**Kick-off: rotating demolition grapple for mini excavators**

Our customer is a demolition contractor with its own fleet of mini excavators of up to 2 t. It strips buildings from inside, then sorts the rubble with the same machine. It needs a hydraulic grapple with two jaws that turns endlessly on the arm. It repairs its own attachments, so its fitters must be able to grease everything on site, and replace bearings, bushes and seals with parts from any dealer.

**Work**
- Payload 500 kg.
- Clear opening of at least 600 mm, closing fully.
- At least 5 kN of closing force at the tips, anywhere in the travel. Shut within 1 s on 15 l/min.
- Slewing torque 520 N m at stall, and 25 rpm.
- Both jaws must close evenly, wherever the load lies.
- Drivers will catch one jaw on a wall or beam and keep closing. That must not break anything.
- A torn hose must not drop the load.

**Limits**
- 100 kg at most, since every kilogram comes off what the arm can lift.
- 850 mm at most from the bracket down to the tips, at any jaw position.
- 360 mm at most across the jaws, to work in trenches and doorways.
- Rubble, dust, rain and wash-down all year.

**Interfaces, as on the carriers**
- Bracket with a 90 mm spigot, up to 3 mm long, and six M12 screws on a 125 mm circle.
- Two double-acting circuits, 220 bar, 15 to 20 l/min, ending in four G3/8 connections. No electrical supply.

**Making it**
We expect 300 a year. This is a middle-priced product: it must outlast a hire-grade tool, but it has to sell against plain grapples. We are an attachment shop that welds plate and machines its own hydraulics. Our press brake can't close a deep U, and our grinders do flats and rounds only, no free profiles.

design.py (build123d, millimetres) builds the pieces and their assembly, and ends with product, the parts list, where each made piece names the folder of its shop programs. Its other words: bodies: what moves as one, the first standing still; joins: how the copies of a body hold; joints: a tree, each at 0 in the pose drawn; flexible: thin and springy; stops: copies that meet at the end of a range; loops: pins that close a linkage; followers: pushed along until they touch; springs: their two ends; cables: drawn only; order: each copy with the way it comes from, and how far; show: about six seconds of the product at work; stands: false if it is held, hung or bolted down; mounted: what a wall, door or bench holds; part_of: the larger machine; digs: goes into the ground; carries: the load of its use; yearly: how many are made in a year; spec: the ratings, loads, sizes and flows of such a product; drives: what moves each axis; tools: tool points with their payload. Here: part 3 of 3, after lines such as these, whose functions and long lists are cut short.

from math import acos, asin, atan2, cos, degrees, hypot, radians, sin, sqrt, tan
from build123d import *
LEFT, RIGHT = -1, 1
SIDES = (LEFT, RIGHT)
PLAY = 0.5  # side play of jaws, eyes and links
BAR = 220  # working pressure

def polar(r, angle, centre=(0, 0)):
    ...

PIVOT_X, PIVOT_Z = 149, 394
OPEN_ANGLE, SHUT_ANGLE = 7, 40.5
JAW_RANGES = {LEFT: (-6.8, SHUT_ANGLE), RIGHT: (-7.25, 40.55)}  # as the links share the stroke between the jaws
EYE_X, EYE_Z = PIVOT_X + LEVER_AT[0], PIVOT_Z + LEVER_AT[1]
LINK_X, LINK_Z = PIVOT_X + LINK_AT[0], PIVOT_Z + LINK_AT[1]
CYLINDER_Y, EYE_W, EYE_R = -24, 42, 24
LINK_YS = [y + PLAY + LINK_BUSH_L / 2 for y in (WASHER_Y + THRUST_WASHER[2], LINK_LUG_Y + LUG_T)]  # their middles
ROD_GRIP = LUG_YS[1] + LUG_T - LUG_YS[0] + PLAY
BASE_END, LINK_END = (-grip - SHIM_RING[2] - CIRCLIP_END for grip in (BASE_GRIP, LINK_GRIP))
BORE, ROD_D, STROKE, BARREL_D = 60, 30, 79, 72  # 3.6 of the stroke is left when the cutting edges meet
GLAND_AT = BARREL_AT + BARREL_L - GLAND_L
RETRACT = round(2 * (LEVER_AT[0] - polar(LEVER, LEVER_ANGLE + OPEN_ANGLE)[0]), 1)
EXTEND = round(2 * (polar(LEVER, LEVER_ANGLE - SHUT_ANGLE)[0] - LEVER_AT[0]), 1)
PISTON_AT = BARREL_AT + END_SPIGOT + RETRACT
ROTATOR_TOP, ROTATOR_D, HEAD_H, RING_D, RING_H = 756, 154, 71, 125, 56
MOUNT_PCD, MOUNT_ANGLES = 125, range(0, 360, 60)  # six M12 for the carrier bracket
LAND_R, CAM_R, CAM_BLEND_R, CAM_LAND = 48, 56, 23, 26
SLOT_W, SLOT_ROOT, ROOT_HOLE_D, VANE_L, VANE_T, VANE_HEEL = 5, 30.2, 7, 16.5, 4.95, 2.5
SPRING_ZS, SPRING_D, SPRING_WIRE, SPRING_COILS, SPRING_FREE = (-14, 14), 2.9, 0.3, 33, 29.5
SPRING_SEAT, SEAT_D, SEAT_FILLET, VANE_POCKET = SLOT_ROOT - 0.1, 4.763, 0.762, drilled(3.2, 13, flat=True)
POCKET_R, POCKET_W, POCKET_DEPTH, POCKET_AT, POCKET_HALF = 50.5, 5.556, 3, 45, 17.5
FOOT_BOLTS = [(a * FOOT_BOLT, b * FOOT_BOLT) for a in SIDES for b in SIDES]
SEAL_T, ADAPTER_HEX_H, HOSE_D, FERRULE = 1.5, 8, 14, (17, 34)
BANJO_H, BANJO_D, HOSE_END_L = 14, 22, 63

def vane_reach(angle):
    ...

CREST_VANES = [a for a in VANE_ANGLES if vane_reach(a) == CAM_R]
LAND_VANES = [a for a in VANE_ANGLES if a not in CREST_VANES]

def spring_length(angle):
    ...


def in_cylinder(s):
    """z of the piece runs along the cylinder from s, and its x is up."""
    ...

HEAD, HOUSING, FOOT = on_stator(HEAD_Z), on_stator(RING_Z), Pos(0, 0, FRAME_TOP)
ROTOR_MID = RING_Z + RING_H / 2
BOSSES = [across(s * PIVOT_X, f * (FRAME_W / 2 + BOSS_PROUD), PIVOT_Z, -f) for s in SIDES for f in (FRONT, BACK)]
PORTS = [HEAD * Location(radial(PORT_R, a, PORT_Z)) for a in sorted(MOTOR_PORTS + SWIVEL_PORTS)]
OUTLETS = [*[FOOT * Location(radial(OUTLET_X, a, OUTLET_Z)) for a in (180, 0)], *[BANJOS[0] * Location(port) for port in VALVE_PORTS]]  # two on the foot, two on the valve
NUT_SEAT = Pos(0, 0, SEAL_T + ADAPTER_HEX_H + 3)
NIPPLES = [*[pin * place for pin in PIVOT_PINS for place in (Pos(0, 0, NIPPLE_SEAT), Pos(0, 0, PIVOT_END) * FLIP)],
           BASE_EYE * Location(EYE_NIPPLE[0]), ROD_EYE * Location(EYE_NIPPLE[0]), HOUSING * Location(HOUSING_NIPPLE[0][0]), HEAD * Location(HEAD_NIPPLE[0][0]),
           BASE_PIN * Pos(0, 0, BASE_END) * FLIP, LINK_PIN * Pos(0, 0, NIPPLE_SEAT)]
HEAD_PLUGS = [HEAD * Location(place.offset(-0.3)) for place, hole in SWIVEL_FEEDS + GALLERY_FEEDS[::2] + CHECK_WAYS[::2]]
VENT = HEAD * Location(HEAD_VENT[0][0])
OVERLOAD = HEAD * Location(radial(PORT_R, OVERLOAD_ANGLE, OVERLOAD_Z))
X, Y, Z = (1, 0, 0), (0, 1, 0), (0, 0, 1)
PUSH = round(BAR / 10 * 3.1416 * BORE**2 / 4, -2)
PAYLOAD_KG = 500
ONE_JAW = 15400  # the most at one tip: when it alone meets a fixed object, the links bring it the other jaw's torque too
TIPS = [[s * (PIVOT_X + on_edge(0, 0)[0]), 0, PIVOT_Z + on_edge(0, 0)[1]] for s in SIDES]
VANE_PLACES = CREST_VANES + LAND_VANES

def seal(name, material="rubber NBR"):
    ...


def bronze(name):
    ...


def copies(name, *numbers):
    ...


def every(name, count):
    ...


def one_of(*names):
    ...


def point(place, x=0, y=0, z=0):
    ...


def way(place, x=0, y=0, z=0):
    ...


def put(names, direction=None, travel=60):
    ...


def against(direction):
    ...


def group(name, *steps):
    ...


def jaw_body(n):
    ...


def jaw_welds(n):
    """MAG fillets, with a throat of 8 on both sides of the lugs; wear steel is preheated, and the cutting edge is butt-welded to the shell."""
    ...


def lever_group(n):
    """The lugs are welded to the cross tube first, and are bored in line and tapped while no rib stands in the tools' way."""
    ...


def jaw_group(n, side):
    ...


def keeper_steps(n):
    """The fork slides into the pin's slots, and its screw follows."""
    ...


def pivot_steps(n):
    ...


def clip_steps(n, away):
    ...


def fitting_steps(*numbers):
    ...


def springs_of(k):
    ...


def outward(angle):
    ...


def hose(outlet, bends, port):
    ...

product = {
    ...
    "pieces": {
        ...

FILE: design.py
        "Motor seal": seal("rotary swivel seal 55x62x3.2, 300 bar"),
        "Dirt seal": seal("radial shaft seal 80x95x7"),
        "Rod seal": seal("rod seal 30x38x6.3, 400 bar", "TPU"),
        "Wiper": seal("wiper seal 30x38x4/7", "TPU"),
        "Piston seal": seal("piston seal 60x49x4.2, 400 bar", "TPU"),
        "Guide ring": {"bought": "split guide ring 60x57x9.5", "material": "acetal (POM)", "finish": "white plastic", "flexible": True},
        "Pivot bush": bronze("bronze bush ISO 4379 30x36x30"),
        "Eye bush": bronze("bronze bush ISO 4379 25x30x20"),
        "Link bush": {"bought": "case-hardened steel bush 25x30x20, with grease groove", "material": "case-hardening steel 16MnCr5", "finish": "steel"},
        "Rod bush": bronze("bronze bush ISO 4379 30x34x20"),
    },
    "bodies": {
        "stator": ["Rotator head-1"],
        "frame": [*one_of("Rotor shaft", "Rotor", "Tab washer", "Shaft nut", "Upper bearing cone", "Lower bearing cone", "Top plate", "Belly plate"),
                  *[c for name in ("Outlet adapter", "Hose end", "Line seal", "Frame side", "Gusset") for c in every(name, 2)],
                  *[c for name in ("Shaft plug", "Flange washer", "Flange bolt", "Pivot boss", "Pivot bush") for c in every(name, 4)], *every("Vane spring on land", len(LAND_VANES) * len(SPRING_ZS))],
        **{f"vane {k + 1}": copies("Vane", k + 1) + (springs_of(k) if a in CREST_VANES else []) for k, a in enumerate(VANE_PLACES)},
        "left jaw": jaw_body(1) + one_of("Base pin"),
        "right jaw": jaw_body(2) + one_of("Rod pin", "Link pin"),
        "barrel": [*one_of("Base eye", "Barrel end", "Barrel", "Gland", "Rod bush", "Gland O-ring", "Rod seal", "Wiper", "Holding valve"), *every("Port boss", 2), *every("Eye bush", 2), *every("Banjo bolt", 2),
                   *copies("Line seal", 3, 4, 5, 6, 7, 8), *copies("Outlet adapter", 3, 4), *copies("Hose end", 3, 4), "Grease nipple-5"],
        "rod": [*one_of("Piston rod", "Rod eye", "Piston", "Piston seal", "Guide ring", "Piston O-ring", "Piston set screw"), *copies("Eye bush", 3, 4), "Grease nipple-6"],
        "front link": ["Link-1", *copies("Link bush", 1, 2)],
        "back link": ["Link-2", *copies("Link bush", 3, 4)],
    },
    # Gland, head cap, body screws and the piston's set screw go in with thread locker, which is not listed as a join
    "joins": [
        *jaw_welds(1), *jaw_welds(2),
        [*every("Frame side", 2), "weld"],
        *[[c, f"Frame side-{n}", "weld"] for n in (1, 2) for c in one_of("Top plate", "Belly plate") + copies("Pivot boss", n, n + 2) + copies("Gusset", n)],
        *[[c, "Belly plate-1", "weld"] for c in every("Gusset", 2)],
        *[[f"{a}-{n}", f"{b}-1", "weld"] for a, n, b in (("Base eye", 1, "Barrel end"), ("Barrel", 1, "Barrel end"), ("Port boss", 1, "Base eye"), ("Port boss", 2, "Barrel"), ("Rod eye", 1, "Piston rod"))],
        *[[f"Pivot bush-{n}", f"Pivot boss-{n}", "press"] for n in (1, 2, 3, 4)],
        *[[f"Link bush-{n}", f"Link-{(n + 1) // 2}", "press"] for n in (1, 2, 3, 4)],
        *[[f"Eye bush-{n}", "Base eye-1" if n <= 2 else "Rod eye-1", "press"] for n in (1, 2, 3, 4)],
        ["Ring dowel-1", "Rotator head-1", "press"], ["Ring dowel-2", "Bearing housing-1", "press"],
        *[[*one_of(a, b), "press"] for a, b in (("Rod bush", "Gland"), ("Upper bearing cup", "Rotator head"), ("Lower bearing cup", "Bearing housing"), ("Dirt seal", "Bearing housing"),
                                                 ("Upper bearing cone", "Rotor shaft"), ("Lower bearing cone", "Rotor shaft"))],
        ["Name plate-1", "Cam ring-1", "glue"],
    ],
    "joints": [
        {"name": "rotator", "type": "hinge", "on": "stator", "moves": "frame", "at": [0, 0, ROTOR_MID], "axis": Z},
        {"name": "left jaw", "type": "hinge", "on": "frame", "moves": "left jaw", "at": [-PIVOT_X, 0, PIVOT_Z], "axis": against(Y), "range": JAW_RANGES[LEFT]},
        {"name": "right jaw", "type": "hinge", "on": "frame", "moves": "right jaw", "at": [PIVOT_X, 0, PIVOT_Z], "axis": Y, "range": JAW_RANGES[RIGHT]},
        {"name": "base eye", "type": "hinge", "on": "left jaw", "moves": "barrel", "at": [-EYE_X, CYLINDER_Y, EYE_Z], "axis": Y},
        {"name": "cylinder", "type": "slide", "on": "barrel", "moves": "rod", "at": point(in_cylinder(GLAND_AT)), "axis": X, "range": [-RETRACT, EXTEND]},
        *[{"name": name, "type": "hinge", "on": "left jaw", "moves": name, "at": [-EYE_X, y, EYE_Z], "axis": Y} for name, y in zip(("front link", "back link"), LINK_YS)],
        *[{"name": f"vane {k}", "type": "slide", "on": "frame", "moves": f"vane {k}", "at": [*polar(SLOT_ROOT + VANE_L / 2, a), ROTOR_MID], "axis": outward(a), "range": [LAND_R - vane_reach(a), CAM_R - vane_reach(a)]}
          for k, a in enumerate(VANE_PLACES, 1)],
    ],
    "loops": [{"between": ["rod", "right jaw"], "at": [EYE_X, CYLINDER_Y, EYE_Z], "axis": Y},
              *[{"between": [name, "right jaw"], "at": [LINK_X, y, LINK_Z], "axis": Y} for name, y in zip(("front link", "back link"), LINK_YS)]],
    "stops": [{"joint": "cylinder", "at": -RETRACT, "between": one_of("Piston", "Barrel end")}, {"joint": "cylinder", "at": EXTEND, "between": every("Cutting edge", 2)}],
    "followers": [{"joint": f"vane {k}", "between": [f"Vane-{k}", "Cam ring-1"], "toward": 1} for k in range(1, len(VANE_PLACES) + 1)],
    "springs": [{"copy": c, "from": ["frame", [*polar(SPRING_SEAT, a), ROTOR_MID + z]], "to": [f"vane {k + 1}", [*polar(SPRING_SEAT + spring_length(a), a), ROTOR_MID + z]]}
                for k, a in enumerate(VANE_PLACES) for c, z in zip(springs_of(k), SPRING_ZS)],
    # At 220 bar the vane motor would give 903 N m as a mean over a turn; the friction of vanes and seals leaves 728 at stall, and 581 at the worst vane positions.
    # It turns 25 rpm on 7 l/min. Its torque falls with speed, to about 490 N m there; the rating is that for holding and inching
    # The cylinder pushes 62 kN between the two levers, for 7.7 kN at the open tips and 6.3 at the shut ones, and shuts the jaws in 0.9 s on 15 l/min.
    "drives": [{"joint": "rotator", "by": one_of("Cam ring", "Rotor"), "rated": 580, "peak": 728, "speed": 150},
               {"joint": "cylinder", "by": one_of("Barrel", "Piston"), "rated": 0.95 * PUSH, "peak": PUSH, "speed": 88}],
    "tools": [{"on": edge, "at": tip, "payload_kg": PAYLOAD_KG / 2} for edge, tip in zip(every("Cutting edge", 2), TIPS)],
    # The grab has no electrics. The carrier's two double-acting circuits, 220 bar and 15 to 20 l/min, end at the four ports of the head:
    # the outer pair turns the rotator, the inner pair reaches the holding valve through the swivel, the shaft and these two compact DN6 hoses (280 bar, least bend radius 40).
    # The valve shuts both chambers at the cylinder until the other line is pressed, so a torn hose or a leaking spool drops nothing; it gives at 280 bar when the jaws are pried.
    # The rotator has no brake: the carrier's valve stops it, and the overload valve in its head lets it give.
    "cables": [
        hose(OUTLETS[0], [((-205, -38, 528), (0, -1, -1))], OUTLETS[2]),
        hose(OUTLETS[1], [((197, -38, 528), (0, -1, -1))], OUTLETS[3]),
    ],
    # A band holds the vanes in until the cam ring is on, and a split shim on the foot presses the dirt seal flush as the shaft goes home; neither tool is drawn
    "order": [
        group("stator", put("Rotator head-1"), *[put(f"Head plug-{n}", way(p, z=1), 20) for n, p in enumerate(HEAD_PLUGS, 1)], put(every("Restrictor", 2) + every("Check valve", 2), against(Z), 20),
              put("Ring dowel-1", against(Z), 20), put(every("Rotary seal", 3), against(Z), 40), put("Upper bearing cup-1", Z, 50), put("Grease nipple-8", way(NIPPLES[7], z=1), 20), put("Relief valve-1", way(VENT, z=1), 20),
              put("Overload valve-1", way(OVERLOAD, z=1), 40)),
        group("housing", put("Bearing housing-1"), put("Motor seal-1", Z, 20), put("Ring dowel-2", Z, 20), put("Lower bearing cup-1", against(Z), 50), put("Grease nipple-7", way(NIPPLES[6], z=1), 20)),
        group("cam", put("Cam ring-1"), put("Body O-ring-1", Z, 10), put("Body O-ring-2", against(Z), 10), put("Name plate-1", against(Y), 20)),
        group("rotor", put("Rotor-1"), *[step for k, a in enumerate(VANE_PLACES) for step in (put(springs_of(k), outward(a), 40), put(f"Vane-{k + 1}", outward(a), 40))]),
        group("motor", put("@housing"), put("@rotor", Z, 30), put("@cam", Z, 80), put("@stator", Z, 30), put(every("Body screw", 8), against(Z), 100)),
        group("shaft", put("Rotor shaft-1"), put(copies("Shaft plug", 1, 2), against(Z), 20), put(copies("Shaft plug", 3, 4), Z, 20), put("Dirt seal-1", Z, 180), put("Lower bearing cone-1", Z, 180)),
        group("rotator", put("@shaft"), put("@motor", Z, 180), put("Upper bearing cone-1", Z, 50), put("Tab washer-1", Z, 30), put("Shaft nut-1", Z, 30), put("Head cap-1", Z, 30),
              *[put(f"{name}-{n}", way(p, z=1), 30) for n, p in enumerate(PORTS, 1) for name in ("Port seal", "Port adapter", "Port cap")], *fitting_steps(1, 2)),
        group("valve", put("Holding valve-1"), *fitting_steps(3, 4), *[put(f"Hose end-{n}", way(OUTLETS[n - 1], z=1), 30) for n in (3, 4)]),
        group("barrel", put("Barrel-1"), put("Port boss-2", Z, 20), put("Barrel end-1", against(X), 20), put("Base eye-1", against(X), 20), put("Port boss-1", Z, 20),
              put("Eye bush-1", Y, 30), put("Eye bush-2", against(Y), 30), put("Grease nipple-5", way(NIPPLES[4], z=1), 20)),
        group("gland", put("Gland-1"), put("Rod bush-1", against(X), 30), put("Rod seal-1", X, 30), put("Wiper-1", X, 20), put("Gland O-ring-1", against(X), 30)),
        group("rod", put("Piston rod-1"), put("Rod eye-1", X, 20), put("Eye bush-3", against(Y), 30), put("Eye bush-4", Y, 30), put("Grease nipple-6", way(NIPPLES[5], z=1), 20),
              put("@gland", against(X), 160), put("Piston O-ring-1", against(X), 40), put("Piston-1", against(X), 40), put("Piston set screw-1", Z, 25), put("Piston seal-1", against(X), 20), put("Guide ring-1", against(X), 40)),
        group("cylinder", put("@barrel"), put("@rod", X, 150)),
        *[group(f"link {n}", put(f"Link-{n}"), put(copies("Link bush", 2 * n - 1, 2 * n), Y, 20)) for n in (1, 2)],
        lever_group(1), jaw_group(1, LEFT), lever_group(2), jaw_group(2, RIGHT),
        group("linkage", put("@jaw 1"), put("@cylinder", X, 80), put("Thrust washer-1", Z, 80), put("@link 1", X, 80), put("@link 2", X, 80), put("Base pin-1", against(Y), 170), *keeper_steps(3),
              *clip_steps(1, (0, 0, 80)), put("Grease nipple-9", Y, 20)),
        group("frame", put("Top plate-1"), put("Frame side-1", against(Y), 100), put("Frame side-2", Y, 100),
              *[{"put": [f"Pivot boss-{n}"], "path": [way(p, z=15), [0, 0, -100]]} for n, p in enumerate(BOSSES, 1)],
              put("Belly plate-1", against(Z), 30), {"put": ["Gusset-1"], "path": [[0, 25, 5], [200, 0, 0]]}, {"put": ["Gusset-2"], "path": [[0, -25, 5], [200, 0, 0]]},
              *[put(f"Pivot bush-{n}", way(p, z=-1), 40) for n, p in enumerate(BOSSES, 1)]),
        put("@frame"),
        {"put": ["@linkage"], "path": [[-10, 0, 0], [0, 0, 24], [-400, 0, 0]]}, *pivot_steps(1),
        put("@jaw 2", X, 150), *pivot_steps(2),
        put("Thrust washer-2", against(Z), 80), {"put": ["Link pin-1"], "path": [[0, LINK_END - PLAY, 0], [0, 0, -150]]}, *keeper_steps(5), *clip_steps(2, (0, 0, -150)), put("Grease nipple-10", against(Y), 20),
        {"put": ["Rod pin-1"], "path": [[0, ROD_GRIP + PLAY, 0], [40, 0, 120]]}, *keeper_steps(4),
        put(copies("Line seal", 5, 7), Z, 80), {"put": ["@valve"], "path": [[0, 0, 1], [-280, 0, 0]]}, put(copies("Line seal", 6, 8), Z, 80), put(every("Banjo bolt", 2), Z, 80),
        put("@rotator", Z, 60), put(every("Flange washer", 4), Z, 20),
        *[{"put": [f"Flange bolt-{n}"], "path": [[0, 0, 60], [2 * x, 2 * y, 0]]} for n, (x, y) in enumerate(FOOT_BOLTS, 1)], *[put(f"Hose end-{n}", way(p, z=1), 30) for n, p in enumerate(OUTLETS[:2], 1)],
    ],
    "show": [{"move": {"cylinder": -RETRACT}, "seconds": 0.6}, {"move": {"cylinder": EXTEND}, "seconds": 1.2}, {"move": {"rotator": 180}, "seconds": 1.6},
             {"move": {"cylinder": -RETRACT}, "seconds": 1}, {"move": {"rotator": 360, "cylinder": 0}, "seconds": 1.6}],
    "carries": [{"on": every("Shell", 2), "newtons": PAYLOAD_KG * 9.81}],
    "spec": {
        "grams": 94000,
        "size": [754, None, ROTATOR_TOP],
        "mates": [["Rotator head-1", f"PCD {MOUNT_PCD}"], ["Rotator head-1", "G3/8"]],
        "loads": [{"in": "Barrel-1", "bar": BAR}, {"in": "Cam ring-1", "bar": BAR}, {"joint": "rotator", "newton_metres": 520},
                  # The shaft then bears 9.2 kN m: 440 MPa at the lower bearing and 540 at the octagon. The bearings take 81 and 65 kN, of 122 and 88 static.
                  {"on": "Cutting edge-1", "newtons": ONE_JAW, "way": against(X), "at": TIPS[0]}],
        "flows": [*[{"of": "oil", "bar": BAR, "in": point(port, z=ADAPTER_HEX_H), "out": point(outlet * NUT_SEAT, z=HOSE_END_L - 3), "bore": 4} for port, outlet in zip(PORTS[1:3], OUTLETS[1::-1])],
                  *[{"of": "oil", "bar": BAR, "in": point(port * NUT_SEAT, z=HOSE_END_L - 3), "out": point(in_cylinder(s), (BORE + ROD_D) / 4), "bore": 3}
                    for port, s in zip(OUTLETS[2:], (PISTON_AT - RETRACT / 2, GLAND_AT - 5))],
                  *[{"of": "oil", "bar": BAR, "in": point(port, z=ADAPTER_HEX_H), "out": point(HOUSING, *polar(POCKET_R, 180 + s * POCKET_AT), -POCKET_DEPTH / 2), "bore": 1.2} for port, s in zip(PORTS[::3], SIDES)]],
        "work": [{"drive": "cylinder", "by": "fluid", "out": "right jaw", "travel": OPEN_ANGLE + SHUT_ANGLE, "newtons": 6000 * PIVOT_Z, "rated": PUSH}],
    },
}
